Kick-off memo: mecanum wheel demonstration robot

Our application engineers show motor-drive, battery and control chips at trade fairs and customer sites. They need a small radio-driven mecanum wheel robot that visitors can look into. We will build 20 a year.

**Driving**
- Moves in any direction and turns on the spot, on hard indoor floors and 5° ramps.
- At least 0.8 m/s straight ahead and 0.6 m/s in any direction.
- At least 10 mm clear under the body.
- Quiet enough to talk beside: 55 dB(A) at 1 m.

**Carrying and transport**
- Carries 2 kg of customer equipment, as 1 kg on each side.
- Fits our transport cases, 600 × 400 × 220 mm inside.
- At most 9 kg with one battery. One person lifts it by its top.

**Power**
- Nominal supply 43.2 V, which our power chips serve.
- Two hours at an average of 60 W.
- Each battery at most 160 Wh, so that staff can take it on a flight.
- Batteries change by hand, without tools, and the control electronics stay on meanwhile.
- Nothing that can be touched exceeds 60 V DC.

**Electronics on show**
- Boards are visible and can be exchanged without tools, with room for at least four more.
- No board may go into a place where it does harm.
- An exposed board survives a sideways push of 20 N.
- Lights on all sides show what the robot is doing.

**Safety**
- An emergency stop within reach from above halts the robot within 0.3 m. A broken lead must also stop it.

Our prototype workshop does sheet metal and small machining. It makes no moulds or dies, and one fitter assembles each robot.

## Design

## Loads at the limits of the memo

At 9 kg plus 2 kg of equipment the robot weighs 108 N, or 27 N a wheel. Nothing is sprung, so on an uneven floor it can rock onto two diagonal wheels, and each then carries 54 N.

The hardest drive is up a 5° ramp. The slope takes 9.4 N, an acceleration of 1 m/s² takes 11 N, and rolling drag at 3% takes 3.2 N: 23.6 N in all. When a mecanum robot runs diagonally, two wheels do all the work. Each needs 11.8 N × 0.05 m / √2 = 0.42 N m with a 100 mm wheel.

## Wheel and motor on one axis

A geared motor 60 mm long would still fit in 400 mm of width, but its gears make noise and have backlash. I choose a flat outer-rotor gimbal motor, 76 mm across and 22.5 mm long, with the wheel screwed to its rotor through an adapter. It is rated at 0.6 N m.

That motor settles the wheel. A 150 mm wheel would need 0.63 N m, over the rating. An 80 mm wheel would leave 2 mm under the motor. A stock 100 mm wheel leaves 12 mm. At 190 rpm it gives 1.0 m/s straight ahead, and 0.70 m/s at 45°, where the driving wheels turn √2 times faster.

The wheel's middle is 57.5 mm outside the motor's mounting face, and the two 6802 bearings are 9 mm apart. At 54 N in the wheel's middle the outer one carries 54 × 54 / 9 = 324 N, against a static rating of about 1.2 kN. The rollers also push sideways, at a grip of 0.6 with up to 23 N at the floor, which adds 23 × 50 / 9 = 128 N.

A milled 6061 bracket holds each motor. It has two dowels, and four M4 screws from below. Tipping about its inner end, the outer two screws carry 54 × 83.5 / 13.5 / 2 = 167 N each. A magnet on the shaft's inner end faces an angle-sensor board, so no lead crosses a turning joint.

## Which way the rollers point

Seen from above, the top rollers form a cross. The push at each floor contact then passes 180 mm from the robot's middle. With a grip of 0.6, four wheels give 4 × 16 N × 0.18 m = 11.5 N m, against 3.2 N × 0.18 m = 0.6 N m of rolling drag. The price is that an uneven pull turns the robot too, so a gyro must hold the heading. With the left and right wheels swapped, the top rollers would form a diamond and this lever would be only 11 mm. The ramp rules that out: holding the slope takes 9.4 × √2 = 13 N of grip, which would leave (64 − 13) × 0.011 = 0.56 N m, under the drag. The cross leaves (64 − 13) × 0.18 = 9.2 N m.

## An open frame instead of a box

A folded box would be stiffer but would hide the electronics. I use two 3 mm plates of 5052 aluminium, 520 × 320 mm, on sixteen columns of nylon spacers. The spacers also clamp three tiers of light boards, so the lights need no brackets. They carry 168 lamps along the ends and sides.

The base takes the wheel loads. If only the 62 mm under a bracket works, the stress at the bracket's inner end is 54 × 83.5 / (62 × 3² / 6) = 48 MPa, against a yield of about 160 MPa. The side force of 23 N adds 8 MPa. When the robot is lifted by the deck and four columns take all 88 N, an M4 nylon thread sees 22 / 8.8 = 2.5 MPa.

## Boards that visitors can pull out

Lying flat, twelve boards of 106 × 95 mm would cover half of a 600 × 400 mm top. Upright, they need two openings of 150 × 100 mm. They plug into edge sockets on one backplane. Seven are fitted: four for the motors, two for power and the main controller. Five places stay free.

Each kind of socket has its key at another contact: 3, 7, 12 or 16. Turned round, these become 18, 14, 9 and 5, so no board enters another kind's socket either way.

Rails under the deck guide the boards' edges. They are only 4.6 mm thick, so a board can lean and its tip can arrive about 5 mm off. A funnel over the sockets, 11.2 mm wide at each mouth, catches it.

## Two battery bays

The run takes 60 W × 2 h = 120 Wh. Twelve 3.6 V, 3 Ah cells in series give 43.2 V and 130 Wh, in one pack below the flight limit. With a single bay, the electronics would need a buffer during a change. I give the robot two bays side by side. The fresh pack goes in and is started, then the old one comes out. An ideal diode on each power card keeps the packs apart.

The pack slides down on printed ribs and stands on ledges, with no latch. Lifting it takes about 30 N: 11 N of weight and some 20 N for the socket's spring contacts. Its output switches are off unless it is home, and a skirt keeps the contact tongue off the table. Clear polycarbonate covers, 1.5 mm thick, close its sides and still show the cells. Open sides would let in loose metal, and a short can start a fire.

## Stopping

The button has two normally closed contacts, each feeding its own channel, so a broken lead counts as a stop. One channel cuts the motor supply. The other drops relays that part the motors from their bridges and short the windings. There is no friction brake.

In normal braking the motors return at most 4 × 1.5 N m × 19.9 rad/s = 119 W. A 24 ohm resistor on each power card, switched in from 54.5 V, absorbs 124 W by itself.

## How twenty a year are made

Plates and the pack's lid are laser-cut, and the pack's covers are sheared from polycarbonate sheet. Brackets and pack ends are milled, wheel adapters and magnet holders turned, and handles bent from rod. Guides, rails, funnels and the insulating pack pieces are printed in PETG, each with a flat side for the printer's plate. Wheels, motors, spacers, connectors, cells and the stop button are bought.

## Leads and the order of assembly

Studs and standoffs are pressed into the base first. The four drives are built aside and screwed on from below. After that, all chassis work is from above or from the side: backplane, funnels, long spacers, motor and sensor plugs, battery guides, rails, wheels, then columns and light boards tier by tier.

Motor and sensor leads are about 90 mm long and arch up to their plugs on the backplane. The stop button's leads lie in a loop about 270 mm long, so the deck can stand beside the robot while they are plugged in. Sixteen cap nuts close the deck. Boards and battery go in last and come out first in service.

## Check against the memo

- **Size:** met, 520 × 332 × 187 mm over wheel screws and handles.
- **Mass:** about 7.5 kg by estimate; to be weighed.
- **Lift by the top:** met by the deck's edges, 2.5 MPa in the nylon threads, against about 40 MPa for damp nylon. The battery's handles lift only the battery.
- **Speed:** met at the motor's rated 48 V, 1.0 m/s straight and 0.70 m/s at 45°; 43.2 V gives about 0.90 and 0.63 m/s. Missed with a nearly empty battery, as 36 V gives about 0.75 and 0.53 m/s. The motor needs a faster winding, 216 rpm at 48 V, held to 190 rpm for the braking resistors. Its torque is to be worked out.
- **Ramp:** met on torque with the present winding, 0.42 of 0.6 N m. It needs a grip of 0.44 with all four wheels loaded, which is to be tested.
- **Clearance:** met, 12 mm under the motors.
- **Turning on the spot:** met at a grip of 0.6, with 11.5 N m on the flat and 9.2 N m on the ramp, against 0.6 N m of drag.
- **Noise:** to be tested.
- **Equipment:** met for load, 1 kg on each side: 10 N midway between columns 160 mm apart puts 400 / (55 × 3² / 6) = 5 MPa in the deck, against 160 MPa. Beside the battery opening only about 43 mm is free inside the cap nuts, and the mass must stay centred. I ask the buyer how large the equipment is. Tape can let go, so the deck has two strap slots on each side, 124 mm apart, for two 20 mm hook-and-loop straps. These must still go on the parts list.
- **Supply and run time:** met with new cells, 43.2 V and 2.2 h at 60 W. The margin of 8% goes as they age, so 3.5 Ah cells must replace them: 12 × 3.6 × 3.5 = 151 Wh, still under 160 Wh.
- **Flight limit:** met, 130 Wh.
- **Battery change with the electronics on:** met, if a second pack is at hand.
- **Touchable voltage:** met, 50.4 V with full cells and 54.5 V when braking, even with one power card pulled. A single 39 ohm resistor would then need 68 V to absorb 119 W, so each card has 24 ohms, which absorb 54.5² / 24 = 124 W.
- **Boards:** met for the seven plug-in boards, with five free places and keyed sockets. Missed for the backplane and the light, sensor and battery boards, which need tools. I ask the buyer whether that may stay.
- **Push of 20 N:** met for the bare board; its soldered parts are to be tested. Across the board's 106 mm span, the 20.3 mm above the deck sees 530 / 8.7 = 61 MPa, against about 300 MPa for FR4.
- **Lights on all sides:** met, 69 lamps on each end and 15 on each side, driven over CAN.
- **Emergency stop:** within reach from above, on the deck, with its head 151 mm over the floor. A broken lead stops the robot. The distance on the flat is to be tested; I estimate 0.15 m from 1 m/s. Missed on a ramp, where the robot can creep on. Each wheel needs a power-off brake; its torque, room and draw are to be worked out, as the run time has only 8% to spare with 3 Ah cells.
- **Volume:** met, as no piece made for this robot needs a mould or die. One fitter can assemble it, as dowels, studs and standoffs locate the pieces.

Three weak spots stay open. Only the twist of the thin base keeps all four wheels down; unless a sum shows that it suffices, one pair of wheels needs a pivot. Shorted windings brake but don't hold, so a stopped robot can creep on a ramp. The pack's covers hold its heat in; cell heat is to be tested.

The wheel brakes aren't in the model that follows yet. Next:

1. Before release, choose the motor's winding, and work out the brakes and draw them.
2. Before release, settle how all four wheels stay loaded, then test the brakes on an uneven ramp, where two diagonal wheels can roll on.
3. Meanwhile, ask the buyer about the boards and the equipment's size.

design.py (build123d, millimetres) builds the pieces and their assembly, and ends with product, the parts list, where each made piece names the folder of its shop programs. Its other words: bodies: what moves as one, the first standing still; joins: how the copies of a body hold; joints: a tree, each at 0 in the pose drawn; stops: copies that meet at the end of a range; rolls: how it runs on the floor; cables: drawn only; order: each copy with the way it comes from, and how far; show: about six seconds of the product at work; along: threaded on before the wire is fixed; yearly: how many are made in a year; spec: the ratings, loads, sizes and flows of such a product; drives: what moves each axis; tools: tool points with their payload. Part 1 of 2:

FILE: design.py
"""Mecanum demonstration robot: two plates, four direct drives, plug-in cards, three light tiers and a lift-out battery."""
import math

from build123d import *


# Plates and posts
LENGTH, WIDTH, CORNER, PLATE = 520, 320, 60, 3
CLEARANCE = 29
EDGE_BREAK = 0.5  # on both faces of deck and base, wherever a hand meets them
PCB = 1.6
POST_H, POST_AF, POST_STUD, POST_THREAD, TIERS = 21, 8, 8, 10, 3
SIDE_POST, CORNER_POST, END_POST_X, END_POST_Y = (36, 147.5), (196, 147.5), 247.5, (37.5, 95)
WHEEL_NOTCH, WHEEL_NOTCH_Y, MOTOR_NOTCH = 115, 103, 80
OPENING_X, OPENING_W = (75, 225), 100
SLOT_X, SLOT_W = (81, 102, 133.5, 165, 186, 207), 2.4
BAY_W, BAY_L, BAY_X = 102, 200, 25.5
STOP_AT, STOP_HOLE = (199.5, -99.5), 22.3
STRAP_AT, STRAP_SLOT = (62, 127), (22, 4)  # 20 mm straps hold the customer's equipment
M2_CLEAR, M3_CLEAR, M4_CLEAR, M5_CLEAR = 2.2, 3.4, 4.5, 5.3
POST_STUD_D, GUIDE_STUD_D, STUD_L, STANDOFF_D = 4, 3, 12, 4.2  # self-clinching studs and standoffs in the base
BASE_TOP = CLEARANCE + PLATE
TIER_Z = [BASE_TOP + POST_H + k * (POST_H + PCB) for k in range(TIERS)]
DECK_Z = TIER_Z[-1] + PCB + POST_H
DECK_TOP = DECK_Z + PLATE

# Wheels: stock 100 mm mecanum wheels, bought assembled in sets of two left and two right
AXLE_X, WHEEL_D, WHEEL_W = 119.5, 100, 50
ROLLERS, ROLLER_D, ROLLER_END_D, ROLLER_L, ROLLER_ANGLE = 9, 19, 13.3, 45, 45
SHEET, BEND_R, TAB_GAP, TAB_END_R = 1.5, 1.5, 48, 4.7
TAB_IN, TAB_OUT, RELIEF, LOBE_R, LOBE_ANGLE = 32.6, 46.6, 1.8, 42.5, 38
BOLT_CIRCLE, PLATE_BORE, HUB_D, HUB_BORE, AXLE_HOLE = 47.5, 23.5, 58, 22, 3.2
CORE_D, CORE_L, AXLE_L = 11, 46, 57
SLEEVE_D, SLEEVE_PLAY, SLEEVE_FLANGE_D = 5, 0.05, 6
WHEEL_TURN = {(1, -1): -5.5, (-1, -1): 16, (1, 1): 5, (-1, 1): 0}
AXLE_Z = WHEEL_D / 2
ROLLER_R = (WHEEL_D - ROLLER_D) / 2
HUB_W = WHEEL_W - 2 * SHEET
SLANT = math.radians(ROLLER_ANGLE)
BEND_AT = TAB_GAP / 2 / math.sin(SLANT) - HUB_W / 2 - BEND_R * math.tan(SLANT / 2)
TAB_HOLE = (HUB_W / 2 - TAB_GAP / 2 * math.cos(SLANT)) / math.sin(SLANT) - BEND_R * math.tan(SLANT / 2)

# Drives: z runs outward from the motor's mounting face
MOTOR_D, MOTOR_L = 76, 22.5
PILOT_D, PILOT_H, STATOR_CIRCLE, ROTOR_CIRCLE, MOTOR_THREAD = 20, 1.5, 48, 34, 5.8
STACK_D, STACK_Z, STACK_L, STATOR_SLOTS, AIR_GAP = 68, 8, 8, 24, 0.5
SHAFT_D, SHAFT_BORE, BEARING_D, BEARING_W, BEARING_Z = 15, 8, 24, 5, (1, 10)  # two 6802 bearings
LEAD_R, LEAD_PITCH, LEAD_ARCH_Z = 34.5, 2.4, 109
ADAPTER_T, ADAPTER_BORE, ADAPTER_SPIGOT, ADAPTER_SINK, ROTOR_HOLE_ANGLE = 10, 12, 5.5, 5, 15
BRACKET_R, BRACKET_T = 31, 8
EAR_W, EAR_T, EAR_END, EAR_HOLES, DOWEL_AT, DOWEL_D, DOWEL_IN, DOWEL_PRESS = 12, 8, 26, (12.5, 21.5), 5, 3, 6, 0.02
SINK_D, BRACKET_SINK, STATOR_SCREWS = 6, 3.2, (0, 60, 120, 180)
SPRING_WASHER_OD, SPRING_WASHER_S, SPRING_WASHER_B = 7.6, 0.9, 1.5  # DIN 127 B, M4
SENSOR_D, SENSOR_CIRCLE, SENSOR_POCKET, SENSOR_PLUG_Y, SENSOR_SCREWS = 32, 26, 4, 6, (30, 150, 270)
MAGNET_D, MAGNET_H, HOLDER_D, HOLDER_HEAD, HOLDER_STEM = 6, 2.5, 11, 1, 8
MOTOR_Y = WIDTH / 2 - WHEEL_W - ADAPTER_T - MOTOR_L
WHEEL_Z = MOTOR_L + ADAPTER_T + WHEEL_W / 2
FOOT = AXLE_Z - BASE_TOP
EAR_X = BRACKET_R - EAR_W / 2

# Backplane and cards
BACKPLANE_L, BACKPLANE_W, STANDOFF_L, LONG_SPACER = 446, 136, 15, 70
SPACER_Y, RAIL_POSTS, FRAME_POST, PROP_X = 57.5, (70, 217), 56, (0, 56, 117.5, 175.5)
CARD_W, CARD_H = 106, 95
FINGERS, FINGER_PITCH, KEY_W, KEY_LEAD_IN, TONGUE_W, TONGUE_H = 20, 2.54, 1.8, 0.6, 53, 10  # 2 x 20 edge connector
KEYS = {"Edge socket": 7, "Motor socket": 3, "Power socket": 16, "Pack socket": 12}  # the contact that is a key: no card fits another kind's socket, either way round
SOCKET_L, SOCKET_W, SOCKET_H, SOCKET_DEPTH, SOCKET_LEAD_IN = 59, 9.4, 11, 7.5, 0.8
FUNNEL_X, FUNNEL_W, FUNNEL_H, FUNNEL_T, FUNNEL_MOUTH, FUNNEL_THROAT = (73, 215), 66, 18.4, 7, 11.2, 2.4
FUNNEL_LAND, FUNNEL_RIM, FUNNEL_FOOT, FUNNEL_PLAY = 1, (3, 4), 24, 0.2
POWER_SLOT, MOTOR_SLOTS, MAIN_SLOT = SLOT_X[0], SLOT_X[1:3], SLOT_X[4]
RAIL_X, RAIL_W, RAIL_T, RAIL_NOTCH, FRAME_W, FRAME_L = (63, 229), 12, 4.6, 2, 122, 222
MOTOR_PLUG_AT, PHASE_PITCH, MOTOR_HEADER, MOTOR_PLUG_H = (143.5, 62.5), 5.08, (25.4, 8.6, 12), 26
SENSOR_SOCKET_AT, SENSOR_SOCKET, SENSOR_PLUG_H = (100, 62), (10.8, 4.3, 4.1), 7  # JST GH, 6 poles
END_FEED_X, SIDE_FEED_X = 194, 42
RADIO_HEADER_AT, RADIO_PINS, JUMPER_PINS, PIN_PITCH, JUMPER_L = (-13, 90.5), 6, (0, 1, 2, 5), 2.54, 14
RECEIVER, RECEIVER_AT = (42, 22, 10), (22, 68)
BACKPLANE_Z = CLEARANCE + STANDOFF_L
BACKPLANE_TOP = BACKPLANE_Z + PCB
CARD_Z = BACKPLANE_TOP + SOCKET_H - SOCKET_DEPTH
RAIL_Z = BACKPLANE_TOP + LONG_SPACER

# Light boards: the origin is the middle of the outer edge
BAND, END_BOARD_X, SIDE_BOARD_L, BOARD_CORNER = 30, 180, 83, 3
END_LAMPS, SIDE_LAMPS, END_LAMP_PITCH, SIDE_LAMP_PITCH, LAMP_IN = 23, 5, 18.7, 18.4, 2.6
SIDE_SOCKET_X, END_SOCKET_Y, END_DEBUG_AT = 19, 72, (-77, -153)
BUS_PITCH, BUS_SOCKET, BUS_PLUG, BUS_WIRE_Z = 3.81, (16.6, 9.2, 7.3), (15.8, 9.5, 11), 4.5

# Battery pack: x and y from its middle, z from the floor
PACK_W, PACK_L, PACK_CORNER, PACK_Z, END_H, END_DEEP = 50, 199, 4, 58, 98.5, 21.5
FLOOR_T, FLOOR_GROOVE, SKIRT_L, SKIRT_H, SKIRT_WALL = 4, 2.5, 104, 10, 2.4
LINER_T, LINER_LIP, LINER_PLAY = 1.2, 2.4, 0.15
COVER_X, COVER_PLAY, COVER_OVER = 20.75, 0.3, 0.4  # its inner face, midway between the cells and the liner's lip
JAW_L, JAW_W, JAW_H = 12, 6.4, 3
GROOVE_W, GROOVE_DEEP, FLUTE_W, FLUTE_DEEP = 16, 3.5, 4.5, 5
CHANNEL_W, CHANNEL_FLOOR, POCKET_X, POCKET_FLOOR, BOARD_SLOT, BOARD_SLOT_FLOOR = 46, 9.5, (3, 17), 6, 1.9, 6.8
LID_SCREW, LID_THREAD, LID_DRILL = (21, 94.5), 10, 13
HANDLE_D, HANDLE_SPAN, HANDLE_H, HANDLE_R, HANDLE_Y, HANDLE_THREAD = 6, 40, 25, 9, 86, 8
PANEL_X, BUTTON_Y, BUTTON_D, BUTTON_RISE, LAMP_Y, LAMP_D = -6.5, (-47, -19.5, -1), 5, 3, (11.5, 19, 26.5, 34), 4
CELL_D, CELL_L, CELL_PITCH, CELL_Z, FRONT_CELLS = 18.4, 65, 22.3, 115, 8
BACK_CELL_Y, BACK_CELL_Z = 44.2, (115.7, 93.7)
TRAY_W, TRAY_L, TRAY_FLOOR, TRAY_END, TRAY_H = 20.6, 77, 1.2, 3.5, 12  # Keystone 1042 cell holder
TRAY_TABS = (5.5, 86, 0.5)  # across its solder tabs
TRAY_PEGS, PEG_PLAY = ((8, 36.13, 2.39), (-8, 27.62, 3.45), (8, -27.62, 3.45)), 0.25  # its three pegs: place and hole
CLIP_L, CLIP_WALL, CLIP_OVER = 20, 0.7, 3
STACK_GAP, CONTROLLER_L, CONTROLLER_H, CONTROLLER_Z = 11, 174, 31, 126.5
STACK_SPACERS, STACK_HEADER_AT, STACK_PINS = ((82.5, 153), (-82.5, 133), (-38, 152)), (82.5, 138), 7
DISPLAY = (65, 29, 2.5)  # 2.13 inch e-paper module
GUIDE_BACK, GUIDE_FOOT, GUIDE_PLAY, GUIDE_STUDS, TOE_T, TOE_END = 5, 88, 0.3, (82, 111), 4, 5
PACK_LIFT = 80
END_Z = PACK_Z + FLOOR_T
LID_Z = END_Z + END_H
PACK_BOARD_Z = END_Z - FLOOR_GROOVE - TONGUE_H
PACK_BOARD_L = PACK_L - 2 * (BOARD_SLOT_FLOOR + 0.3)
PACK_BOARD_H = LID_Z - LINER_T - 0.3 - PACK_BOARD_Z
BACK_CELLS = [(s * BACK_CELL_Y, z) for z, turn in zip(BACK_CELL_Z, (1, -1)) for s in (turn, -turn)]
CONTROLLER_X = -PCB / 2 - STACK_GAP
GUIDE_Y = PACK_L / 2 + GUIDE_PLAY + GUIDE_BACK
CELL_AXIS = TRAY_FLOOR + CELL_D / 2

# Stop button
STOP_COLLAR, STOP_COLLAR_H, STOP_NECK, STOP_HEAD, STOP_SKIRT, STOP_RISE, STOP_TRAVEL = 30, 5.5, 25.5, 34, 28.5, 27, 3
STOP_THREAD, STOP_BARREL, STOP_DEEP, STOP_BLOCK = 22, 13, 47, (20, 38)
STOP_LOOP_AT, STOP_LOOP_R, STOP_LOOP_Z = (203, -104), 19.5, (42, 55, 62, 66)  # the leads' service loop

UP = (Align.CENTER, Align.CENTER, Align.MIN)
DOWN = (Align.CENTER, Align.CENTER, Align.MAX)
CORNERS = list(WHEEL_TURN)
SIDES = (1, -1)


def polar(radius, degrees):
    return radius * math.cos(math.radians(degrees)), radius * math.sin(math.radians(degrees))


def four(x, y):
    return [(sx * x, sy * y) for sx, sy in CORNERS]


def finger_x(pin):
    return (pin - (FINGERS + 1) / 2) * FINGER_PITCH


def socket_kind(x):
    return {BAY_X: "Pack socket", POWER_SLOT: "Power socket", **dict.fromkeys(MOTOR_SLOTS, "Motor socket")}.get(abs(x), "Edge socket")


def is_hole(wire):
    """A hole that a fastener or the stop button covers, unlike an outline or opening."""
    size = wire.bounding_box().size
    return size.X < STOP_COLLAR and abs(size.X - size.Y) < 1  # the strap slots are longer than wide


def tangent(point, centre, radius, side):
    """Where a line from the point touches the circle."""
    dx, dy = point[0] - centre[0], point[1] - centre[1]
    angle = math.atan2(dy, dx) + side * math.acos(radius / math.hypot(dx, dy))
    return centre[0] + radius * math.cos(angle), centre[1] + radius * math.sin(angle)


POSTS = four(*SIDE_POST) + four(*CORNER_POST) + four(END_POST_X, END_POST_Y[0]) + four(END_POST_X, END_POST_Y[1])
LONG_SPACERS = four(FRAME_POST, SPACER_Y) + four(RAIL_POSTS[0], SPACER_Y) + four(RAIL_POSTS[1], SPACER_Y)
PROPS = [(x, 0) for x in sorted({s * x for x in PROP_X for s in SIDES})]
BRACKET_HOLES = [(sx * AXLE_X + s * EAR_X, sy * (MOTOR_Y - z)) for sx, sy in CORNERS for s in SIDES for z in EAR_HOLES]
GUIDE_HOLES = [(sx * BAY_X, sy * y) for sx, sy in CORNERS for y in GUIDE_STUDS]
BACKPLANE_SCREWS = [(x, y) for x, y in PROPS if abs(x) < FUNNEL_X[0]]
FUNNEL_SCREWS = [(x, y) for x, y in PROPS if abs(x) > FUNNEL_X[0]]


# ---------------------------------------------------------------- chassis

def make_deck():
    with BuildPart() as deck:
        with BuildSketch():
            RectangleRounded(LENGTH, WIDTH, CORNER)
            RectangleRounded(BAY_W, BAY_L, 3, mode=Mode.SUBTRACT)
            with GridLocations(sum(OPENING_X), 0, 2, 1):
                RectangleRounded(OPENING_X[1] - OPENING_X[0], OPENING_W, 1.5, mode=Mode.SUBTRACT)
            with Locations([(s * x, 0) for s in SIDES for x in SLOT_X]):
                SlotOverall(CARD_W + SLOT_W, SLOT_W, rotation=90, mode=Mode.SUBTRACT)
            with Locations(POSTS):
                Circle(M4_CLEAR / 2, mode=Mode.SUBTRACT)
            with Locations(STOP_AT):
                Circle(STOP_HOLE / 2, mode=Mode.SUBTRACT)
            with Locations(four(*STRAP_AT)):
                SlotOverall(*STRAP_SLOT, rotation=90, mode=Mode.SUBTRACT)
        extrude(amount=PLATE)
        rims = [wire for face in deck.faces().filter_by(Plane.XY) for wire in face.wires()]
        chamfer([edge for wire in rims if not is_hole(wire) for edge in wire.edges()], EDGE_BREAK)
    return deck.part


def make_base():
    with BuildPart() as base:
        with BuildSketch() as outline:
            RectangleRounded(LENGTH, WIDTH, CORNER)
            with Locations(four(AXLE_X, WIDTH / 2)):
                RectangleRounded(WHEEL_NOTCH, WIDTH - 2 * WHEEL_NOTCH_Y, 1.5, mode=Mode.SUBTRACT)
                RectangleRounded(MOTOR_NOTCH, WIDTH - 2 * MOTOR_Y + 1, 1.5, mode=Mode.SUBTRACT)
            fillet([v for v in outline.vertices() if abs(v.Y) > WIDTH / 2 - 0.01 and abs(v.X) < LENGTH / 2 - CORNER - 1], 1)
            for places, d in ((BRACKET_HOLES, M4_CLEAR), (POSTS, POST_STUD_D), (GUIDE_HOLES, GUIDE_STUD_D), (LONG_SPACERS + PROPS, STANDOFF_D)):
                with Locations(places):
                    Circle(d / 2, mode=Mode.SUBTRACT)
            with Locations(four(AXLE_X + EAR_X, MOTOR_Y - DOWEL_AT)):  # a hole and a slot for each bracket's dowels
                Circle(DOWEL_D / 2 + 0.15, mode=Mode.SUBTRACT)
            with Locations(four(AXLE_X - EAR_X, MOTOR_Y - DOWEL_AT)):
                SlotOverall(DOWEL_D + 1.3, DOWEL_D + 0.3, mode=Mode.SUBTRACT)
        extrude(amount=PLATE)
        chamfer([edge for face in base.faces().filter_by(Plane.XY) for edge in face.outer_wire().edges()], EDGE_BREAK)
    return base.part


def make_card_rail():
    """Lies under the deck's edge and guides six cards; y = 0 is the edge of the opening."""
    with BuildPart() as rail:
        with BuildSketch():
            with Locations((sum(RAIL_X) / 2, RAIL_W / 2)):
                RectangleRounded(RAIL_X[1] - RAIL_X[0], RAIL_W, 3)
            with Locations([(x, 0) for x in SLOT_X]):
                Rectangle(RAIL_NOTCH, CARD_W - OPENING_W + 0.8, mode=Mode.SUBTRACT)
        extrude(amount=RAIL_T)
        chamfer([e for e in rail.edges().group_by(Axis.Z)[-1].filter_by(Axis.Y) if e.center().Y < 2], 0.5)
        with Locations([(x, SPACER_Y - OPENING_W / 2, RAIL_T) for x in RAIL_POSTS]):
            CounterBoreHole(M3_CLEAR / 2, 3.2, 2)
    return rail.part


def make_mirrored_card_rail():
    with BuildPart() as rail:
        add(make_card_rail())
        mirror(about=Plane.XZ, mode=Mode.REPLACE)
    return rail.part


def make_card_funnel():
    """Lies over six sockets and leads the tongue of a leaning card into its own; z = 0 is the backplane's top"""
    under, shoulder = FUNNEL_H - FUNNEL_T, TONGUE_H + SOCKET_H - SOCKET_DEPTH - 0.5
    feet = [(x, y) for x, y in FUNNEL_SCREWS if x > 0]
    flank = [(FUNNEL_THROAT / 2, 0), (FUNNEL_THROAT / 2, FUNNEL_LAND), (FUNNEL_MOUTH / 2, FUNNEL_T)]
    with BuildPart() as funnel:
        with BuildSketch(Plane.XY.offset(FUNNEL_H)):
            with Locations((sum(FUNNEL_X) / 2, 0)):
                RectangleRounded(FUNNEL_X[1] - FUNNEL_X[0], FUNNEL_W, 3)
        extrude(amount=-FUNNEL_T - FUNNEL_RIM[1])
        with Locations((sum(FUNNEL_X) / 2, 0, under)):  # the rims that are left stand beside the sockets' ends
            Box(sum(FUNNEL_X), FUNNEL_W - 2 * FUNNEL_RIM[0], FUNNEL_RIM[1], align=DOWN, mode=Mode.SUBTRACT)
        with Locations(feet):  # the outer foot fits between two sockets
            Box(SLOT_X[4] - SLOT_X[3] - SOCKET_W - 2 * FUNNEL_PLAY, FUNNEL_FOOT, under, align=UP)
        chamfer(funnel.edges().group_by(Axis.Z)[0].filter_by(Axis.Y), 0.8)
        for half, floor in ((TONGUE_W / 2 + 1, under), (FUNNEL_W / 2, shoulder)):  # through for the tongue, shallower under the card's shoulders
            with BuildSketch(Plane.XZ):
                with Locations([(x, under) for x in SLOT_X]):
                    Polygon(*flank, *[(-x, z) for x, z in reversed(flank)], align=None)
                with Locations((0, floor)):
                    Rectangle(LENGTH, FUNNEL_H, align=(Align.CENTER, Align.MIN), mode=Mode.INTERSECT)
            extrude(amount=half, both=True, mode=Mode.SUBTRACT)
        with Locations(feet):
            Hole(M3_CLEAR / 2)
    return funnel.part


def make_bay_frame():
    """Lines the battery opening and holds the tops of the four guides."""
    with BuildPart() as frame:
        with BuildSketch():
            RectangleRounded(FRAME_W, FRAME_L, 6)
            RectangleRounded(BAY_W, BAY_L + 0.4, 3, mode=Mode.SUBTRACT)
            with GridLocations(2 * BAY_X, 0, 2, 1):
                Rectangle(GROOVE_W, 2 * GUIDE_Y + 0.6, mode=Mode.SUBTRACT)
        extrude(amount=RAIL_T)
        with Locations([(x, y, RAIL_T) for x, y in four(FRAME_POST, SPACER_Y)]):
            CounterBoreHole(M3_CLEAR / 2, 3.2, 2)
    return frame.part


def make_battery_guide():
    """A rib for the groove in the pack's end, over the ledge that the pack stands on, with a toe for each stud; y = 0 is its back"""
    wide, high, ledge = GROOVE_W - 2 * GUIDE_PLAY, RAIL_Z + RAIL_T - BASE_TOP, PACK_Z - BASE_TOP
    rib, foot = GUIDE_BACK + GROOVE_DEEP, GUIDE_Y - GUIDE_FOOT
    front, back = GUIDE_STUDS[0] - TOE_END - GUIDE_Y, GUIDE_STUDS[1] + TOE_END - GUIDE_Y
    with BuildPart() as guide:
        with BuildSketch(Plane.YZ):
            Polygon((back, 0), (back, TOE_T), (0, TOE_T), (0, high), (-rib + 2, high), (-rib, high - 4), (-rib, ledge), (-foot, ledge), (-foot, TOE_T), (front, TOE_T), (front, 0), align=None)
        extrude(amount=wide / 2, both=True)
        chamfer(guide.edges().group_by(Axis.Z)[-1].filter_by(Axis.Y), 1)
        with Locations([(0, y - GUIDE_Y) for y in GUIDE_STUDS]):
            Hole(M3_CLEAR / 2)
        chamfer(guide.edges().filter_by(GeomType.CIRCLE).group_by(Axis.Z)[0], 0.5)
    return guide.part


# ---------------------------------------------------------------- wheels and drives

def lobe_corners():
    """One lobe of the wheel plate: the bend's ends, the relief beside it and the corner that leads on to the next bend."""
    root = BEND_AT - 0.4
    return [(TAB_OUT, BEND_AT), (TAB_IN, BEND_AT), (TAB_IN, root), (TAB_IN - RELIEF / 2, root - RELIEF / 2), (TAB_IN - RELIEF, root), polar(LOBE_R, LOBE_ANGLE)]


def tab_corners():
    """The tab beyond its bend: the outer flank, the crown and the inner flank."""
    eye = (ROLLER_R, TAB_HOLE)
    return [(TAB_OUT, 0), tangent((TAB_OUT, 0), eye, TAB_END_R, 1), (ROLLER_R, TAB_HOLE + TAB_END_R), tangent((TAB_IN, 0), eye, TAB_END_R, -1), (TAB_IN, 0)]


def make_right_wheel_plate():
    pitch, lobe, ear = 360 / ROLLERS, lobe_corners(), tab_corners()
    with BuildPart() as tab:
        with BuildSketch(Plane.XZ.offset(-BEND_AT)):
            with Locations((TAB_IN, 0)):
                Rectangle(TAB_OUT - TAB_IN, SHEET, align=Align.MIN)
        revolve(axis=Axis((0, BEND_AT, -BEND_R), (-1, 0, 0)), revolution_arc=ROLLER_ANGLE)
        normal = Vector(0, math.sin(SLANT), math.cos(SLANT))
        with BuildSketch(Plane(Vector(0, BEND_AT, -BEND_R) + normal * BEND_R, (1, 0, 0), normal)):
            with BuildLine():
                Polyline(ear[3], ear[4], ear[0], ear[1])
                ThreePointArc(*ear[1:4])
            make_face()
            with Locations((ROLLER_R, TAB_HOLE)):
                Circle(AXLE_HOLE / 2, mode=Mode.SUBTRACT)
        extrude(amount=SHEET, dir=normal)
    with BuildPart() as plate:
        with BuildSketch():
            with BuildLine():
                for k in range(ROLLERS):
                    p = [Vector(c).rotate(Axis.Z, k * pitch) for c in lobe]
                    Polyline(*p[:3])
                    ThreePointArc(*p[2:5])
                    Polyline(p[4], p[5], p[0].rotate(Axis.Z, pitch))
            make_face()
            Circle(PLATE_BORE / 2, mode=Mode.SUBTRACT)
            with PolarLocations(BOLT_CIRCLE / 2, 6):
                Circle(M5_CLEAR / 2, mode=Mode.SUBTRACT)
        extrude(amount=SHEET, dir=(0, 0, 1))
        with PolarLocations(0, ROLLERS):
            add(tab.part)
    return plate.part


def make_left_wheel_plate():
    with BuildPart() as plate:
        add(make_right_wheel_plate())
        mirror(about=Plane.XZ, mode=Mode.REPLACE)
    return plate.part


def make_wheel_hub():
    with BuildPart() as hub:
        Cylinder(HUB_D / 2, HUB_W, align=UP)
        Hole(HUB_BORE / 2)
        chamfer(hub.edges().filter_by(GeomType.CIRCLE), 0.5)
        with PolarLocations(BOLT_CIRCLE / 2, 6):
            Hole(M5_CLEAR / 2)
    return hub.part


def make_roller():
    """A rubber barrel on its core, whose outline, slanted, lies on the wheel's circle."""
    end = ROLLER_L / 2
    with BuildPart() as roller:
        with BuildSketch(Plane.XZ):
            with BuildLine():
                ThreePointArc((ROLLER_END_D / 2, -end), (ROLLER_D / 2, 0), (ROLLER_END_D / 2, end))
                Polyline((ROLLER_END_D / 2, end), (0, end), (0, -end), (ROLLER_END_D / 2, -end))
            make_face()
        revolve(axis=Axis.Z)
        Cylinder(CORE_D / 2, CORE_L)
        Hole((SLEEVE_D + SLEEVE_PLAY) / 2)
    return roller.part


def make_roller_sleeve():
    """Spaces the tabs and carries the roller"""
    with BuildPart() as sleeve:
        Cylinder(SLEEVE_FLANGE_D / 2, TAB_GAP)
        Cylinder(SLEEVE_FLANGE_D, CORE_L + 2 * SLEEVE_PLAY, mode=Mode.SUBTRACT)
        Cylinder(SLEEVE_D / 2, TAB_GAP)
        Hole(AXLE_HOLE / 2)
    return sleeve.part


def make_wheel_adapter():
    """Sits on the rotor's pilot and centres the wheel's inner plate and hub"""
    with BuildPart() as adapter:
        Cylinder(HUB_D / 2, ADAPTER_T, align=UP)
        chamfer(adapter.edges().filter_by(GeomType.CIRCLE), 0.5)
        Cylinder(PLATE_BORE / 2 - 0.15, ADAPTER_T + SHEET - 0.2, align=UP)
        Cylinder(HUB_BORE / 2 - 0.1, ADAPTER_T + ADAPTER_SPIGOT, align=UP)
        chamfer(adapter.edges().group_by(Axis.Z)[-1], 0.5)
        Cylinder(PILOT_D / 2, PILOT_H + 0.5, align=UP, mode=Mode.SUBTRACT)
        chamfer(adapter.edges().group_by(Axis.Z)[0].sort_by(SortBy.RADIUS)[0], 0.3)
        Hole(ADAPTER_BORE / 2)
        with Locations((0, 0, ADAPTER_T)):
            with PolarLocations(ROTOR_CIRCLE / 2, 4, ROTOR_HOLE_ANGLE):
                CounterBoreHole(M3_CLEAR / 2, SINK_D / 2, ADAPTER_SINK)
            with PolarLocations(BOLT_CIRCLE / 2, 3, 60):
                Hole(5 / 2)  # M5
    return adapter.part


def make_motor_bracket():
    """An upright with the motor's pilot bore and the sensor's pocket, on two ears"""
    with BuildPart() as bracket:
        with BuildSketch():
            with BuildLine():
                ThreePointArc((BRACKET_R, 0), (0, BRACKET_R), (-BRACKET_R, 0))
                Polyline((-BRACKET_R, 0), (-BRACKET_R, -FOOT), (BRACKET_R, -FOOT), (BRACKET_R, 0))
            make_face()
        extrude(amount=BRACKET_T, dir=(0, 0, -1))
        with Locations([(s * EAR_X, EAR_T / 2 - FOOT) for s in SIDES]):
            Box(EAR_W, EAR_T, EAR_END, align=DOWN)
        Hole(PILOT_D / 2)
        chamfer(bracket.edges().group_by(Axis.Z)[-1].filter_by(GeomType.CIRCLE).sort_by(SortBy.RADIUS)[0], 0.4)
        with Locations((0, 0, -BRACKET_T)):
            Cylinder(SENSOR_D / 2 + 0.5, SENSOR_POCKET, align=UP, mode=Mode.SUBTRACT)
            with Locations([polar(STATOR_CIRCLE / 2, a) for a in STATOR_SCREWS]):
                Cylinder(SINK_D / 2, BRACKET_SINK, align=UP, mode=Mode.SUBTRACT)
                Hole(M3_CLEAR / 2)
            with Locations([polar(SENSOR_CIRCLE / 2, a) for a in SENSOR_SCREWS]):
                Hole(2 / 2)  # M2
        with BuildSketch(Plane.XZ.offset(FOOT)):
            with Locations([(s * EAR_X, -z) for s in SIDES for z in EAR_HOLES]):
                Circle(4 / 2)  # M4
        extrude(amount=-EAR_T, mode=Mode.SUBTRACT)
        with BuildSketch(Plane.XZ.offset(FOOT)):
            with Locations([(s * EAR_X, -DOWEL_AT) for s in SIDES]):
                Circle((DOWEL_D - DOWEL_PRESS) / 2)
        extrude(amount=-DOWEL_IN - 2, mode=Mode.SUBTRACT)
    return bracket.part


def make_magnet_holder():
    """A plug for the motor's hollow shaft, with the sensor magnet in its face"""
    with BuildPart() as holder:
        Cylinder(SHAFT_BORE / 2 - 0.03, HOLDER_STEM, align=UP)
        chamfer(holder.edges().group_by(Axis.Z)[-1], 0.4)
        Cylinder(HOLDER_D / 2, HOLDER_HEAD, align=DOWN)
        with Locations((0, 0, -HOLDER_HEAD)):
            Cylinder(MAGNET_D / 2 + 0.05, MAGNET_H, align=UP, mode=Mode.SUBTRACT)
    return holder.part


def make_motor_stator():
    with BuildPart() as stator:
        with BuildSketch(Plane.XY.offset(STACK_Z)):
            Circle(STACK_D / 2)
            with PolarLocations(STACK_D / 2 - 5, STATOR_SLOTS):
                Rectangle(11, 1.6, mode=Mode.SUBTRACT)
        extrude(amount=STACK_L)
        Cylinder(MOTOR_D / 2, 2.5, align=UP)
        Cylinder(STATOR_CIRCLE / 2 + 4, MOTOR_THREAD + 0.7, align=UP)
        Cylinder(BEARING_D / 2 + 3, STACK_Z, align=UP)
        Cylinder(PILOT_D / 2 - 0.02, PILOT_H, align=DOWN)
        Hole(SHAFT_D / 2 + 0.75)
        with Locations((0, 0, BEARING_Z[0])):
            Cylinder(BEARING_D / 2 - 1.2, MOTOR_L, align=UP, mode=Mode.SUBTRACT)
            Cylinder(BEARING_D / 2, BEARING_W, align=UP, mode=Mode.SUBTRACT)
        with Locations((0, 0, BEARING_Z[1])):
            Cylinder(BEARING_D / 2, MOTOR_L, align=UP, mode=Mode.SUBTRACT)
        with PolarLocations(STATOR_CIRCLE / 2, 6):
            Cylinder(3 / 2, MOTOR_THREAD, align=UP, mode=Mode.SUBTRACT)  # M3
    return stator.part


def make_motor_rotor():
    rim, magnets, boss, top = MOTOR_D / 2, STACK_D / 2 + AIR_GAP, ROTOR_CIRCLE / 2 + 4, STACK_Z + STACK_L
    pilot, seat = PILOT_D / 2 - 0.02, BEARING_Z[1] + BEARING_W
    with BuildPart() as rotor:
        with BuildSketch(Plane.XZ):
            Polygon((SHAFT_BORE / 2, 0), (SHAFT_D / 2, 0), (SHAFT_D / 2, seat), (SHAFT_D / 2 + 1.2, seat), (SHAFT_D / 2 + 1.2, top + 0.5),
                    (boss, top + 0.5), (boss + 3, MOTOR_L - 2.5), (rim - 1.5, MOTOR_L - 2.5), (rim - 1.5, top), (magnets, top), (magnets, STACK_Z),
                    (rim - 1.5, STACK_Z), (rim - 1.5, 3), (rim, 3), (rim, MOTOR_L - 1.5), (rim - 1.5, MOTOR_L), (pilot, MOTOR_L),
                    (pilot, MOTOR_L + PILOT_H), (SHAFT_BORE / 2, MOTOR_L + PILOT_H), align=None)
        revolve(axis=Axis.Z)
        with Locations((0, 0, MOTOR_L)):
            with PolarLocations(ROTOR_CIRCLE / 2, 4, ROTOR_HOLE_ANGLE):
                Hole(3 / 2)  # M3
    return rotor.part


def make_ring(bore, outside, high):
    with BuildPart() as ring:
        Cylinder(outside / 2, high, align=UP)
        Hole(bore / 2)
    return ring.part


# ---------------------------------------------------------------- circuit boards

def tongued_outline(wide, high, key):
    """A board with a keyed tongue for the edge socket; the origin is the middle of the tongue's tip."""
    with BuildSketch() as outline:
        with Locations((0, (high + TONGUE_H) / 2)):
            RectangleRounded(wide, high - TONGUE_H, 1)
        with Locations((0, TONGUE_H / 2)):
            Rectangle(TONGUE_W, TONGUE_H)
        chamfer(outline.vertices().group_by(Axis.Y)[0], 0.8)
        fillet([v for v in outline.vertices() if abs(abs(v.X) - TONGUE_W / 2) < 0.01 and abs(v.Y - TONGUE_H) < 0.01], 0.5)
        with Locations((finger_x(key), 0)):
            SlotOverall(2 * SOCKET_DEPTH + 2, KEY_W, rotation=90, mode=Mode.SUBTRACT)
        chamfer([v for v in outline.vertices().group_by(Axis.Y)[0] if abs(v.X - finger_x(key)) < KEY_W], KEY_LEAD_IN)
    return outline.sketch


def make_card(socket):
    with BuildPart() as card:
        extrude(tongued_outline(CARD_W, CARD_H, KEYS[socket]), amount=PCB)
    return card.part


def make_motor_card():
    return make_card("Motor socket")


def make_power_card():
    return make_card("Power socket")


def make_main_card():
    return make_card("Edge socket")


def make_backplane():
    with BuildPart() as board:
        with BuildSketch():
            RectangleRounded(BACKPLANE_L, BACKPLANE_W, 4)
            with Locations(four(AXLE_X, BACKPLANE_W / 2)):
                RectangleRounded(16, 9, 1, mode=Mode.SUBTRACT)  # passes the encoders' plugs
            with Locations(LONG_SPACERS + PROPS):
                Circle(M3_CLEAR / 2, mode=Mode.SUBTRACT)
        extrude(amount=PCB)
    return board.part


def make_end_light_board():
    """A band that follows the end of the deck round both corners."""
    with BuildPart() as board:
        with BuildSketch() as band:
            with Locations((-LENGTH / 2, 0)):
                RectangleRounded(LENGTH, WIDTH, CORNER)
                RectangleRounded(LENGTH - 2 * BAND, WIDTH - 2 * BAND, CORNER - BAND, mode=Mode.SUBTRACT)
            split(bisect_by=Plane.YZ.offset(END_BOARD_X - LENGTH / 2))
            fillet(band.vertices().group_by(Axis.X)[0], BOARD_CORNER)
            with Locations([(x - LENGTH / 2, y) for x, y in POSTS if x > END_BOARD_X]):
                Circle(M4_CLEAR / 2, mode=Mode.SUBTRACT)
        extrude(amount=PCB)
    return board.part


def make_side_light_board():
    with BuildPart() as board:
        with BuildSketch():
            with Locations((0, BAND / 2)):
                RectangleRounded(SIDE_BOARD_L, BAND, BOARD_CORNER)
            with Locations([(s * SIDE_POST[0], WIDTH / 2 - SIDE_POST[1]) for s in SIDES]):
                Circle(M4_CLEAR / 2, mode=Mode.SUBTRACT)
        extrude(amount=PCB)
    return board.part


def make_sensor_board():
    with BuildPart() as board:
        Cylinder(SENSOR_D / 2, PCB, align=UP)
        with Locations([polar(SENSOR_CIRCLE / 2, a) for a in SENSOR_SCREWS]):
            Hole(M2_CLEAR / 2)
    return board.part


def make_pack_power_board():
    """Its parts face the controller, away from the upright cells, so its fingers count from the socket's other end."""
    with BuildPart() as board:
        extrude(tongued_outline(PACK_BOARD_L, PACK_BOARD_H, FINGERS + 1 - KEYS["Pack socket"]), amount=PCB)
        for x, y, hole in TRAY_PEGS:
            with Locations([(PACK_BOARD.inverse() * tray * Pos(x, y)).position for tray in TRAYS]):
                Hole(hole / 2)
    return board.part


def make_pack_controller():
    with BuildPart() as board:
        with BuildSketch():
            with Locations((0, CONTROLLER_H / 2)):
                RectangleRounded(CONTROLLER_L, CONTROLLER_H, 2)
            with Locations([(y, z - CONTROLLER_Z) for y, z in STACK_SPACERS]):
                Circle(M3_CLEAR / 2, mode=Mode.SUBTRACT)
        extrude(amount=PCB)
    return board.part


# ---------------------------------------------------------------- battery housing

def make_pack_end():
    """A channel with the guide's groove outside and the board's slot inside; y = 0 is the outer face."""
    with BuildPart() as end:
        with BuildSketch() as section:
            Rectangle(PACK_W, END_DEEP, align=(Align.CENTER, Align.MAX))
            fillet(section.vertices().group_by(Axis.Y)[-1], PACK_CORNER)
            Rectangle(GROOVE_W, 2 * GROOVE_DEEP, mode=Mode.SUBTRACT)
            Rectangle(FLUTE_W, 2 * FLUTE_DEEP, mode=Mode.SUBTRACT)
            with Locations((0, -END_DEEP)):
                Rectangle(CHANNEL_W, 2 * (END_DEEP - CHANNEL_FLOOR), mode=Mode.SUBTRACT)
                Rectangle(BOARD_SLOT, 2 * (END_DEEP - BOARD_SLOT_FLOOR), mode=Mode.SUBTRACT)
                with GridLocations(sum(POCKET_X), 0, 2, 1):
                    Rectangle(POCKET_X[1] - POCKET_X[0], 2 * (END_DEEP - POCKET_FLOOR), mode=Mode.SUBTRACT)
        extrude(amount=END_H)
        for z, way in ((0, UP), (END_H, DOWN)):
            with Locations([(s * LID_SCREW[0], LID_SCREW[1] - PACK_L / 2, z) for s in SIDES]):
                Cylinder(4 / 2, LID_THREAD, align=way, mode=Mode.SUBTRACT)  # M4
                Cylinder(3.3 / 2, LID_DRILL, align=way, mode=Mode.SUBTRACT)
    return end.part


def make_pack_lid():
    with BuildPart() as lid:
        with BuildSketch():
            RectangleRounded(PACK_W, PACK_L, PACK_CORNER)
            with Locations(four(*LID_SCREW)):
                Circle(M4_CLEAR / 2, mode=Mode.SUBTRACT)
            with Locations(four(HANDLE_SPAN / 2, HANDLE_Y)):
                Circle(M3_CLEAR / 2, mode=Mode.SUBTRACT)
            with Locations([(PANEL_X, y) for y in BUTTON_Y]):
                Circle(BUTTON_D / 2 + 0.5, mode=Mode.SUBTRACT)
            with Locations([(PANEL_X, y) for y in LAMP_Y]):
                Circle(LAMP_D / 2 + 0.5, mode=Mode.SUBTRACT)
        extrude(amount=SHEET)
    return lid.part


def make_lid_liner():
    """Insulates the lid from the cells' tabs, and holds the power board's top edge in jaws between them; z = 0 lies against the lid."""
    between, floor = PACK_L - 2 * (END_DEEP + LINER_PLAY), PACK_L - 2 * (CHANNEL_FLOOR + LINER_PLAY)
    with BuildPart() as liner:
        with BuildSketch():
            Rectangle(PACK_W, between)
            Rectangle(CHANNEL_W - 2 * LINER_PLAY, 2 * HANDLE_Y - 7)  # fits the ends' channels, short of the handles' screws
            Rectangle(HANDLE_SPAN - 7, floor)
            with Locations([(PANEL_X, y) for y in BUTTON_Y]):
                Circle(BUTTON_D / 2 + 0.5, mode=Mode.SUBTRACT)
            with Locations([(PANEL_X, y) for y in LAMP_Y]):
                Circle(LAMP_D / 2 + 0.5, mode=Mode.SUBTRACT)
        extrude(amount=-LINER_T)
        with GridLocations(PACK_W - LINER_LIP, 0, 2, 1):
            Box(LINER_LIP, between, LINER_LIP, align=DOWN)
        with Locations((0, 0, -LINER_T)):
            with GridLocations(0, CELL_PITCH, 1, FRONT_CELLS - 1):
                Box(JAW_W, JAW_L, JAW_H, align=DOWN)
                Box(BOARD_SLOT, JAW_L, JAW_H, align=DOWN, mode=Mode.SUBTRACT)
        chamfer([e for e in liner.edges().group_by(Axis.Z)[0].filter_by(Axis.Y) if abs(e.center().X) < BOARD_SLOT], 0.6)
    return liner.part


def make_pack_cover():
    """A clear plate behind the ends' flanges. It stands on the floor, and the liner's lip overlaps its top edge"""
    with BuildPart() as cover:
        with BuildSketch():
            Rectangle(PACK_L - 2 * (CHANNEL_FLOOR + COVER_PLAY), END_H - LINER_LIP + COVER_OVER, align=(Align.CENTER, Align.MIN))
        extrude(amount=SHEET)
    return cover.part


def make_pack_floor():
    """Holds the power board's lower edge in a groove. The pack stands on the skirt, which reaches 1.5 past the tongue and shrouds it"""
    with BuildPart() as floor:
        with BuildSketch():
            RectangleRounded(PACK_W, PACK_L, PACK_CORNER)
            with GridLocations(0, PACK_L, 1, 2):
                RectangleRounded(GROOVE_W + 0.4, 2 * GROOVE_DEEP + 0.4, 0.75, mode=Mode.SUBTRACT)
            with Locations(four(*LID_SCREW)):
                Circle(M4_CLEAR / 2, mode=Mode.SUBTRACT)
        extrude(amount=FLOOR_T)
        with Locations((0, 0, FLOOR_T)):
            Box(BOARD_SLOT, PACK_BOARD_L + 1.6, FLOOR_GROOVE, align=DOWN, mode=Mode.SUBTRACT)
            Box(BOARD_SLOT, TONGUE_W + 2, FLOOR_T, align=DOWN, mode=Mode.SUBTRACT)
        chamfer([e for e in floor.edges().group_by(Axis.Z)[-1].filter_by(Axis.Y) if abs(e.center().X) < BOARD_SLOT], 0.5)
        with BuildSketch():
            RectangleRounded(PACK_W, SKIRT_L, PACK_CORNER)
            RectangleRounded(PACK_W - 2 * SKIRT_WALL, SKIRT_L - 2 * SKIRT_WALL, PACK_CORNER - SKIRT_WALL, mode=Mode.SUBTRACT)
        extrude(amount=-SKIRT_H)
        chamfer(floor.faces().sort_by(Axis.Z)[0].outer_wire().edges(), 0.6)
    return floor.part


def make_handle():
    half, top = HANDLE_SPAN / 2, HANDLE_H - HANDLE_D / 2
    with BuildPart() as handle:
        with BuildLine(Plane.XZ) as path:
            FilletPolyline((-half, 0), (-half, top), (half, top), (half, 0), radius=HANDLE_R)
        with BuildSketch():
            with Locations((-half, 0)):
                Circle(HANDLE_D / 2)
        sweep(path=path.line)
        with GridLocations(HANDLE_SPAN, 0, 2, 1):
            Cylinder(3 / 2, HANDLE_THREAD, align=UP, mode=Mode.SUBTRACT)  # M3
            Cylinder(2.5 / 2, HANDLE_THREAD + 1.5, align=UP, mode=Mode.SUBTRACT)
    return handle.part


# ---------------------------------------------------------------- bought parts

def make_screw(d, length, head_d, head_h, key, button=False):
    with BuildPart() as screw:
        with BuildSketch(Plane.XZ):
            with BuildLine():
                rim = (head_d / 2, head_h * (0.15 if button else 0.9))
                crown = (key * 0.62, head_h) if button else (head_d / 2 - head_h / 10, head_h)
                Polyline(crown, (0, head_h), (0, -length), (0.38 * d, -length), (d / 2, 0.12 * d - length), (d / 2, 0), (head_d / 2, 0), rim)
                if button:
                    RadiusArc(rim, crown, -0.55 * head_d)
                else:
                    Line(rim, crown)
            make_face()
        revolve(axis=Axis.Z)
        with BuildSketch(Plane.XY.offset(head_h)):
            RegularPolygon(key / 2, 6, major_radius=False)
        extrude(amount=-0.55 * head_h, mode=Mode.SUBTRACT)
    return screw.part


def make_hexagon(d, flats, high, thread, stud=0):
    """A hexagon spacer, tapped from below, with a stud on top."""
    with BuildPart() as spacer:
        with BuildSketch():
            RegularPolygon(flats / 2, 6, major_radius=False)
        extrude(amount=high)
        if stud:
            Cylinder(d / 2, high + stud, align=UP)
        Cylinder(d / 2, thread, align=UP, mode=Mode.SUBTRACT)
    return spacer.part


def make_cap_nut():
    with BuildPart() as nut:
        Cylinder(3.3, 8.6, align=UP)
        fillet(nut.edges().group_by(Axis.Z)[-1], 2.9)
        add(make_hexagon(4, 7, 3.2, 3.2))
        Cylinder(4 / 2, 6, align=UP, mode=Mode.SUBTRACT)
    return nut.part


def make_lock_nut():
    with BuildPart() as nut:
        Cylinder(2.6, 4, align=UP)
        fillet(nut.edges().group_by(Axis.Z)[-1], 0.5)
        add(make_hexagon(3, 5.5, 2.4, 2.4))
        Hole(3 / 2)
    return nut.part


def make_spring_washer():
    with BuildPart() as washer:
        Cylinder(SPRING_WASHER_OD / 2, SPRING_WASHER_S, align=UP)
        Cylinder(SPRING_WASHER_OD / 2 - SPRING_WASHER_B, 3 * SPRING_WASHER_S, mode=Mode.SUBTRACT)
        with Locations(Location((SPRING_WASHER_OD / 2, 0, SPRING_WASHER_S / 2), (30, 0, 0))):  # the slanting split
            Box(SPRING_WASHER_OD / 2, 0.12 * SPRING_WASHER_B + 0.1, 4 * SPRING_WASHER_S, mode=Mode.SUBTRACT)
    return washer.part


def make_pin(d, length, edge):
    with BuildPart() as pin:
        Cylinder(d / 2, length, align=UP)
        chamfer(pin.edges().filter_by(GeomType.CIRCLE), edge)
    return pin.part


def make_stud(d):
    with BuildPart() as stud:
        Cylinder(d / 2, STUD_L, align=UP)
        chamfer(stud.edges().group_by(Axis.Z)[-1], 0.12 * d)
    return stud.part


def make_block(length, wide, high):
    with BuildPart() as block:
        Box(length, wide, high, align=UP)
        fillet(block.edges().filter_by(Axis.Z), 1)
    return block.part


def make_edge_socket(kind):
    with BuildPart() as socket:
        Box(SOCKET_L, SOCKET_W, SOCKET_H, align=UP)
        with Locations((0, 0, SOCKET_H)):
            Box(TONGUE_W + 0.4, PCB, SOCKET_DEPTH, align=DOWN, mode=Mode.SUBTRACT)
        chamfer(socket.faces().sort_by(Axis.Z)[-1].inner_wires()[0].edges(), SOCKET_LEAD_IN)
        with Locations((finger_x(KEYS[kind]), 0)):
            Box(KEY_W - 0.4, PCB, SOCKET_H - 1, align=UP)
    return socket.part


def make_header(size, cavity):
    """An upright shrouded header; the cavity's two cut corners key the plug."""
    with BuildPart() as header:
        Box(*size, align=UP)
        extrude(keyed(*cavity).moved(Pos(0, 0, size[2])), amount=-0.7 * size[2], mode=Mode.SUBTRACT)
    return header.part


def keyed(length, wide):
    with BuildSketch() as section:
        Rectangle(length, wide)
        chamfer(section.vertices().group_by(Axis.Y)[0], wide / 4)
    return section.sketch


def make_motor_header():
    return make_header(MOTOR_HEADER, (3 * PHASE_PITCH, 6))


def make_motor_plug():
    length, wide, seat = MOTOR_HEADER
    with BuildPart() as plug:
        extrude(keyed(3 * PHASE_PITCH, 6).moved(Pos(0, 0, seat)), amount=-0.7 * seat)
        with Locations((0, 0, seat)):
            Box(3 * PHASE_PITCH + 1, wide + 1, MOTOR_PLUG_H - seat, align=UP)
            Box(length, wide - 1, 7, align=UP)  # locking flanges
        with Locations((0, 0, seat + 7)):
            with GridLocations(length - 4.6, 0, 2, 1):
                Hole(1.6, 2)
        with Locations((0, 0, MOTOR_PLUG_H)):
            with GridLocations(PHASE_PITCH, 0, 3, 1):
                Box(3.4, 3.4, 3, align=DOWN, mode=Mode.SUBTRACT)
    return plug.part


def make_sensor_socket():
    return make_header(SENSOR_SOCKET, (8.4, 2.8))


def make_sensor_plug():
    seat = SENSOR_SOCKET[2]
    with BuildPart() as plug:
        extrude(keyed(8.4, 2.8).moved(Pos(0, 0, seat)), amount=-0.7 * seat)
        with Locations((0, 0, seat)):
            Box(9, 3.6, SENSOR_PLUG_H - seat, align=UP)
    return plug.part


def make_bus_socket():
    """A lying four-pole header; its mouth is at y = 0 and faces +y."""
    with BuildPart() as socket:
        Box(*BUS_SOCKET, align=(Align.CENTER, Align.MAX, Align.MIN))
        extrude(Plane.XZ * Pos(0, BUS_SOCKET[2] / 2) * keyed(4 * BUS_PITCH - 0.4, 5), amount=6.5, mode=Mode.SUBTRACT)
    return socket.part


def make_bus_plug():
    with BuildPart() as plug:
        Box(*BUS_PLUG, align=(Align.CENTER, Align.MIN, Align.MIN))
        extrude(Plane.XZ * Pos(0, BUS_SOCKET[2] / 2) * keyed(4 * BUS_PITCH - 0.4, 5), amount=6.5)
        with GridLocations(BUS_PITCH, 0, 4, 1):
            with Locations((0, BUS_PLUG[1], BUS_WIRE_Z)):
                Box(2.8, 4, 4, mode=Mode.SUBTRACT)  # wire entries
            with Locations((0, BUS_PLUG[1] / 2, BUS_PLUG[2])):
                Hole(1.4, 2)  # clamp screws
    return plug.part


def make_radio_header():
    """An angled pin header whose pins point along +y, past the card's top edge."""
    with BuildPart() as header:
        with Locations((0, 1.5 + PIN_PITCH / 2 + 1)):
            Box(RADIO_PINS * PIN_PITCH, PIN_PITCH, PIN_PITCH + 0.4, align=UP)
        with GridLocations(PIN_PITCH, 0, RADIO_PINS, 1):
            Box(0.64, 0.64, 2, align=UP)
            with Locations((0, 0, 1.7)):
                Box(0.64, 11, 0.64, align=(Align.CENTER, Align.MIN, Align.CENTER))
    return header.part


def make_jumper_plug():
    with BuildPart() as plug:
        Box(2.4, JUMPER_L, 2.4, align=(Align.CENTER, Align.MIN, Align.CENTER))
        Box(0.64, 7, 0.64, align=(Align.CENTER, Align.MIN, Align.CENTER), mode=Mode.SUBTRACT)
    return plug.part


def make_stack_header():
    with BuildPart() as header:
        Box(2 * PIN_PITCH, STACK_PINS * PIN_PITCH, 2.5, align=UP)
        with GridLocations(PIN_PITCH, PIN_PITCH, 2, STACK_PINS):
            Box(0.64, 0.64, 8.5, align=UP)
    return header.part


def make_stack_socket():
    with BuildPart() as socket:
        Box(2 * PIN_PITCH, STACK_PINS * PIN_PITCH, STACK_GAP - 2.5, align=UP)
        with Locations((0, 0, STACK_GAP - 2.5)):
            with GridLocations(PIN_PITCH, PIN_PITCH, 2, STACK_PINS):
                Box(0.64, 0.64, 6.5, align=DOWN, mode=Mode.SUBTRACT)
    return socket.part


def make_panel_part(d, rise, dome):
    """An angled button or lamp on the controller's top edge, whose stem reaches up through the lid."""
    with BuildPart() as part:
        Box(6.5, 6, PANEL_X - CONTROLLER_X + 3, align=(Align.CENTER, Align.MAX, Align.MIN))
        with BuildSketch(Plane.XZ):
            with Locations((0, PANEL_X - CONTROLLER_X)):
                Circle(d / 2)
        extrude(amount=-(LID_Z + SHEET + rise - CONTROLLER_Z - CONTROLLER_H))
        fillet(part.edges().group_by(Axis.Y)[-1], dome)
    return part.part


def make_cell():
    with BuildPart() as cell:
        Cylinder(CELL_D / 2, CELL_L - 0.6, align=UP)
        fillet(cell.edges().filter_by(GeomType.CIRCLE), 0.8)
        with Locations((0, 0, CELL_L - 4.5)):
            Torus(CELL_D / 2 + 0.5, 0.9, mode=Mode.SUBTRACT)  # crimp
        Cylinder(3.3, CELL_L, align=UP)
    return cell.part


def make_cell_holder():
    """A tray along y, with a seat for its clip, a solder tab at each end and three pegs."""
    with BuildPart() as tray:
        Box(TRAY_W, TRAY_L, CELL_AXIS - 3, align=UP)
        with Locations((0, 0, CELL_AXIS)):
            Cylinder(CELL_D / 2, TRAY_L - 2 * TRAY_END, rotation=(90, 0, 0), mode=Mode.SUBTRACT)
            Cylinder(CELL_D / 2 + CLIP_WALL, CLIP_L, rotation=(90, 0, 0), mode=Mode.SUBTRACT)
        with GridLocations(0, TRAY_L - TRAY_END, 1, 2):
            Box(TRAY_W - 6, TRAY_END, TRAY_H, align=UP)
        Box(*TRAY_TABS, align=UP)
        for x, y, hole in TRAY_PEGS:
            with Locations((x, y)):
                Cylinder((hole - PEG_PLAY) / 2, PCB - 0.2, align=DOWN)
    return tray.part


def make_cell_clip():
    """The holder's springy cheeks, which reach over the cell's middle and grip it"""
    with BuildPart() as clip:
        with BuildSketch(Plane.XZ):
            Circle(CELL_D / 2 + CLIP_WALL)
            Circle(CELL_D / 2 - 0.1, mode=Mode.SUBTRACT)
            split(bisect_by=Plane.XZ.offset(-CLIP_OVER), keep=Keep.TOP)
        extrude(amount=CLIP_L / 2, both=True)
    return clip.part

def make_cell_contact():
    """A bent strip between the tray's end and the cell's pole at y = 0, on which it presses."""
    room = (TRAY_L - CELL_L) / 2 - TRAY_END
    with BuildPart() as contact:
        with BuildSketch(Plane.YZ):
            Polygon((room, 3), (room, 15), (room - 0.6, 16), (0.8, 16), (-0.2, 13), (-0.2, 8), (0.2, 8), (0.2, 13), (1.1, 15.6), (room - 0.8, 15.6),
                    (room - 0.4, 14.9), (room - 0.4, 3), align=None)
        extrude(amount=3, both=True)
    return contact.part


def make_stop_collar():
    with BuildPart() as collar:
        with BuildSketch(Plane.XZ):
            with BuildLine():
                Polyline((STOP_NECK / 2, STOP_COLLAR_H), (STOP_THREAD / 2, STOP_COLLAR_H), (STOP_THREAD / 2, 0), (STOP_COLLAR / 2, 0), (STOP_COLLAR / 2, 0.8))
                RadiusArc((STOP_COLLAR / 2, 0.8), (STOP_NECK / 2, STOP_COLLAR_H), 7)
            make_face()
        revolve(axis=Axis.Z)
    return collar.part


def make_stop_body():
    with BuildPart() as body:
        with Locations((0, 0, STOP_COLLAR_H)):
            Cylinder(STOP_NECK / 2, 8, align=UP)
            Cylinder(STOP_THREAD / 2, STOP_BARREL + STOP_COLLAR_H, align=DOWN)
        Cylinder(8.1, STOP_RISE, align=UP, mode=Mode.SUBTRACT)
    return body.part


def make_stop_head():
    skirt = STOP_COLLAR_H + STOP_TRAVEL + 0.2
    with BuildPart() as head:
        with BuildSketch(Plane.XZ):
            with BuildLine():
                Polyline((0, STOP_RISE), (0, STOP_TRAVEL), (8, STOP_TRAVEL), (8, 18), (STOP_NECK / 2 + 0.2, 18), (STOP_NECK / 2 + 0.2, skirt),
                         (STOP_SKIRT / 2, skirt), (STOP_HEAD / 2, STOP_RISE - 3.5))
                RadiusArc((STOP_HEAD / 2, STOP_RISE - 3.5), (STOP_HEAD / 2 - 1.8, STOP_RISE - 1.3), -2)
                RadiusArc((STOP_HEAD / 2 - 1.8, STOP_RISE - 1.3), (0, STOP_RISE), -90)
            make_face()
        revolve(axis=Axis.Z)
    return head.part


def make_stop_nut():
    with BuildPart() as nut:
        Cylinder(14.5, 6, align=DOWN)
        with PolarLocations(14.5, 12):
            Hole(1.4)
        Hole(STOP_THREAD / 2)
    return nut.part


def make_stop_contacts():
    with BuildPart() as contacts:
        with Locations((0, 0, -STOP_BARREL)):
            Box(STOP_COLLAR, STOP_COLLAR, 6, align=DOWN)
            Box(*STOP_BLOCK, STOP_DEEP - STOP_BARREL, align=DOWN)
        with Locations((0, 0, -STOP_DEEP)):
            with GridLocations(STOP_BLOCK[0] / 2, STOP_BLOCK[1] - 10, 2, 2):
                Box(4.5, 4.5, 3, align=UP, mode=Mode.SUBTRACT)  # terminals
    return contacts.part


# ---------------------------------------------------------------- places

FLIP = Rot(180, 0, 0)


def half_turn(side):
    return Rot(0, 0, 0 if side > 0 else 180)


def upright(x, y, z, side=1):
    """A board that stands across the robot with its parts toward side * x; x is its underside."""
    return Location(Plane((x, y, z), (0, side, 0), (side, 0, 0)))


def card_place(x):
    side = 1 if x > 0 else -1
    return upright(x - side * PCB / 2, 0, CARD_Z, side)


HANDS = [sx * sy for sx, sy in CORNERS]  # the top rollers form a cross, so each floor push has a long lever for turning
DRIVES = [Location(Plane((sx * AXLE_X, sy * MOTOR_Y, AXLE_Z), (-sy, 0, 0), (0, sy, 0))) for sx, sy in CORNERS]
ROTORS = [drive * Rot(0, 0, WHEEL_TURN[corner]) for drive, corner in zip(DRIVES, CORNERS)]
WHEELS = [rotor * Pos(0, 0, WHEEL_Z) for rotor in ROTORS]
ROLLER_PLACES = [wheel * Rot(0, 0, k * 360 / ROLLERS) * Pos(ROLLER_R, 0, 0) * Rot(-hand * ROLLER_ANGLE, 0, 0) for wheel, hand in zip(WHEELS, HANDS) for k in range(ROLLERS)]
WHEEL_BOLTS = [wheel * Pos(*polar(BOLT_CIRCLE / 2, a), WHEEL_W / 2) for wheel in WHEELS for a in (60, 180, 300)]
SENSOR_BOARDS = [drive * Pos(0, 0, SENSOR_POCKET - BRACKET_T - PCB) for drive in DRIVES]
SENSOR_SOCKETS = [board * Pos(0, SENSOR_PLUG_Y) * FLIP for board in SENSOR_BOARDS] + [Pos(x, y, BACKPLANE_TOP) for x, y in four(*SENSOR_SOCKET_AT)]
MOTOR_HEADERS = [Pos(x, y, BACKPLANE_TOP) for x, y in four(*MOTOR_PLUG_AT)]
SOCKET_X = [s * x for s in SIDES for x in (BAY_X, *SLOT_X)]
SOCKETS = {kind: [Pos(x, 0, BACKPLANE_TOP) * Rot(0, 0, math.copysign(90, x)) for x in SOCKET_X if socket_kind(x) == kind] for kind in KEYS}
MOTOR_CARD_X = [s * x for s in SIDES for x in MOTOR_SLOTS]
MAIN_CARD = card_place(-MAIN_SLOT)
RADIO_HEADER = MAIN_CARD * Pos(*RADIO_HEADER_AT, PCB)
JUMPERS = [RADIO_HEADER * Pos((k - (RADIO_PINS - 1) / 2) * PIN_PITCH, 2.5 + PIN_PITCH, 1.7) for k in JUMPER_PINS]
RECEIVER_PLACE = MAIN_CARD * Pos(*RECEIVER_AT, PCB)
END_BOARDS = [half_turn(s) * Pos(LENGTH / 2, 0, z) for s in SIDES for z in TIER_Z]
SIDE_BOARDS = [half_turn(s) * Pos(0, -WIDTH / 2, z) for s in SIDES for z in TIER_Z]
LIGHT_SOCKETS = [b * Pos(-BAND, END_SOCKET_Y, PCB) * Rot(0, 0, 90) for b in END_BOARDS] + [b * Pos(SIDE_SOCKET_X, BAND, PCB) for b in SIDE_BOARDS]
FEEDS = [(END_FEED_X, 1), (-END_FEED_X, -1), (SIDE_FEED_X, -1), (-SIDE_FEED_X, 1), (END_FEED_X, -1)]  # to the four light stacks and the stop button
BUS_SOCKETS = LIGHT_SOCKETS + [Pos(x, s * BACKPLANE_W / 2, BACKPLANE_TOP) * half_turn(s) for x, s in FEEDS]
GUIDES = [Pos(sx * BAY_X, sy * GUIDE_Y, BASE_TOP) * half_turn(sy) for sx, sy in CORNERS]
STOP = Pos(*STOP_AT, DECK_TOP)
PACK = Pos(BAY_X, 0, 0)
PACK_BOARD = PACK * upright(PCB / 2, 0, PACK_BOARD_Z, -1)
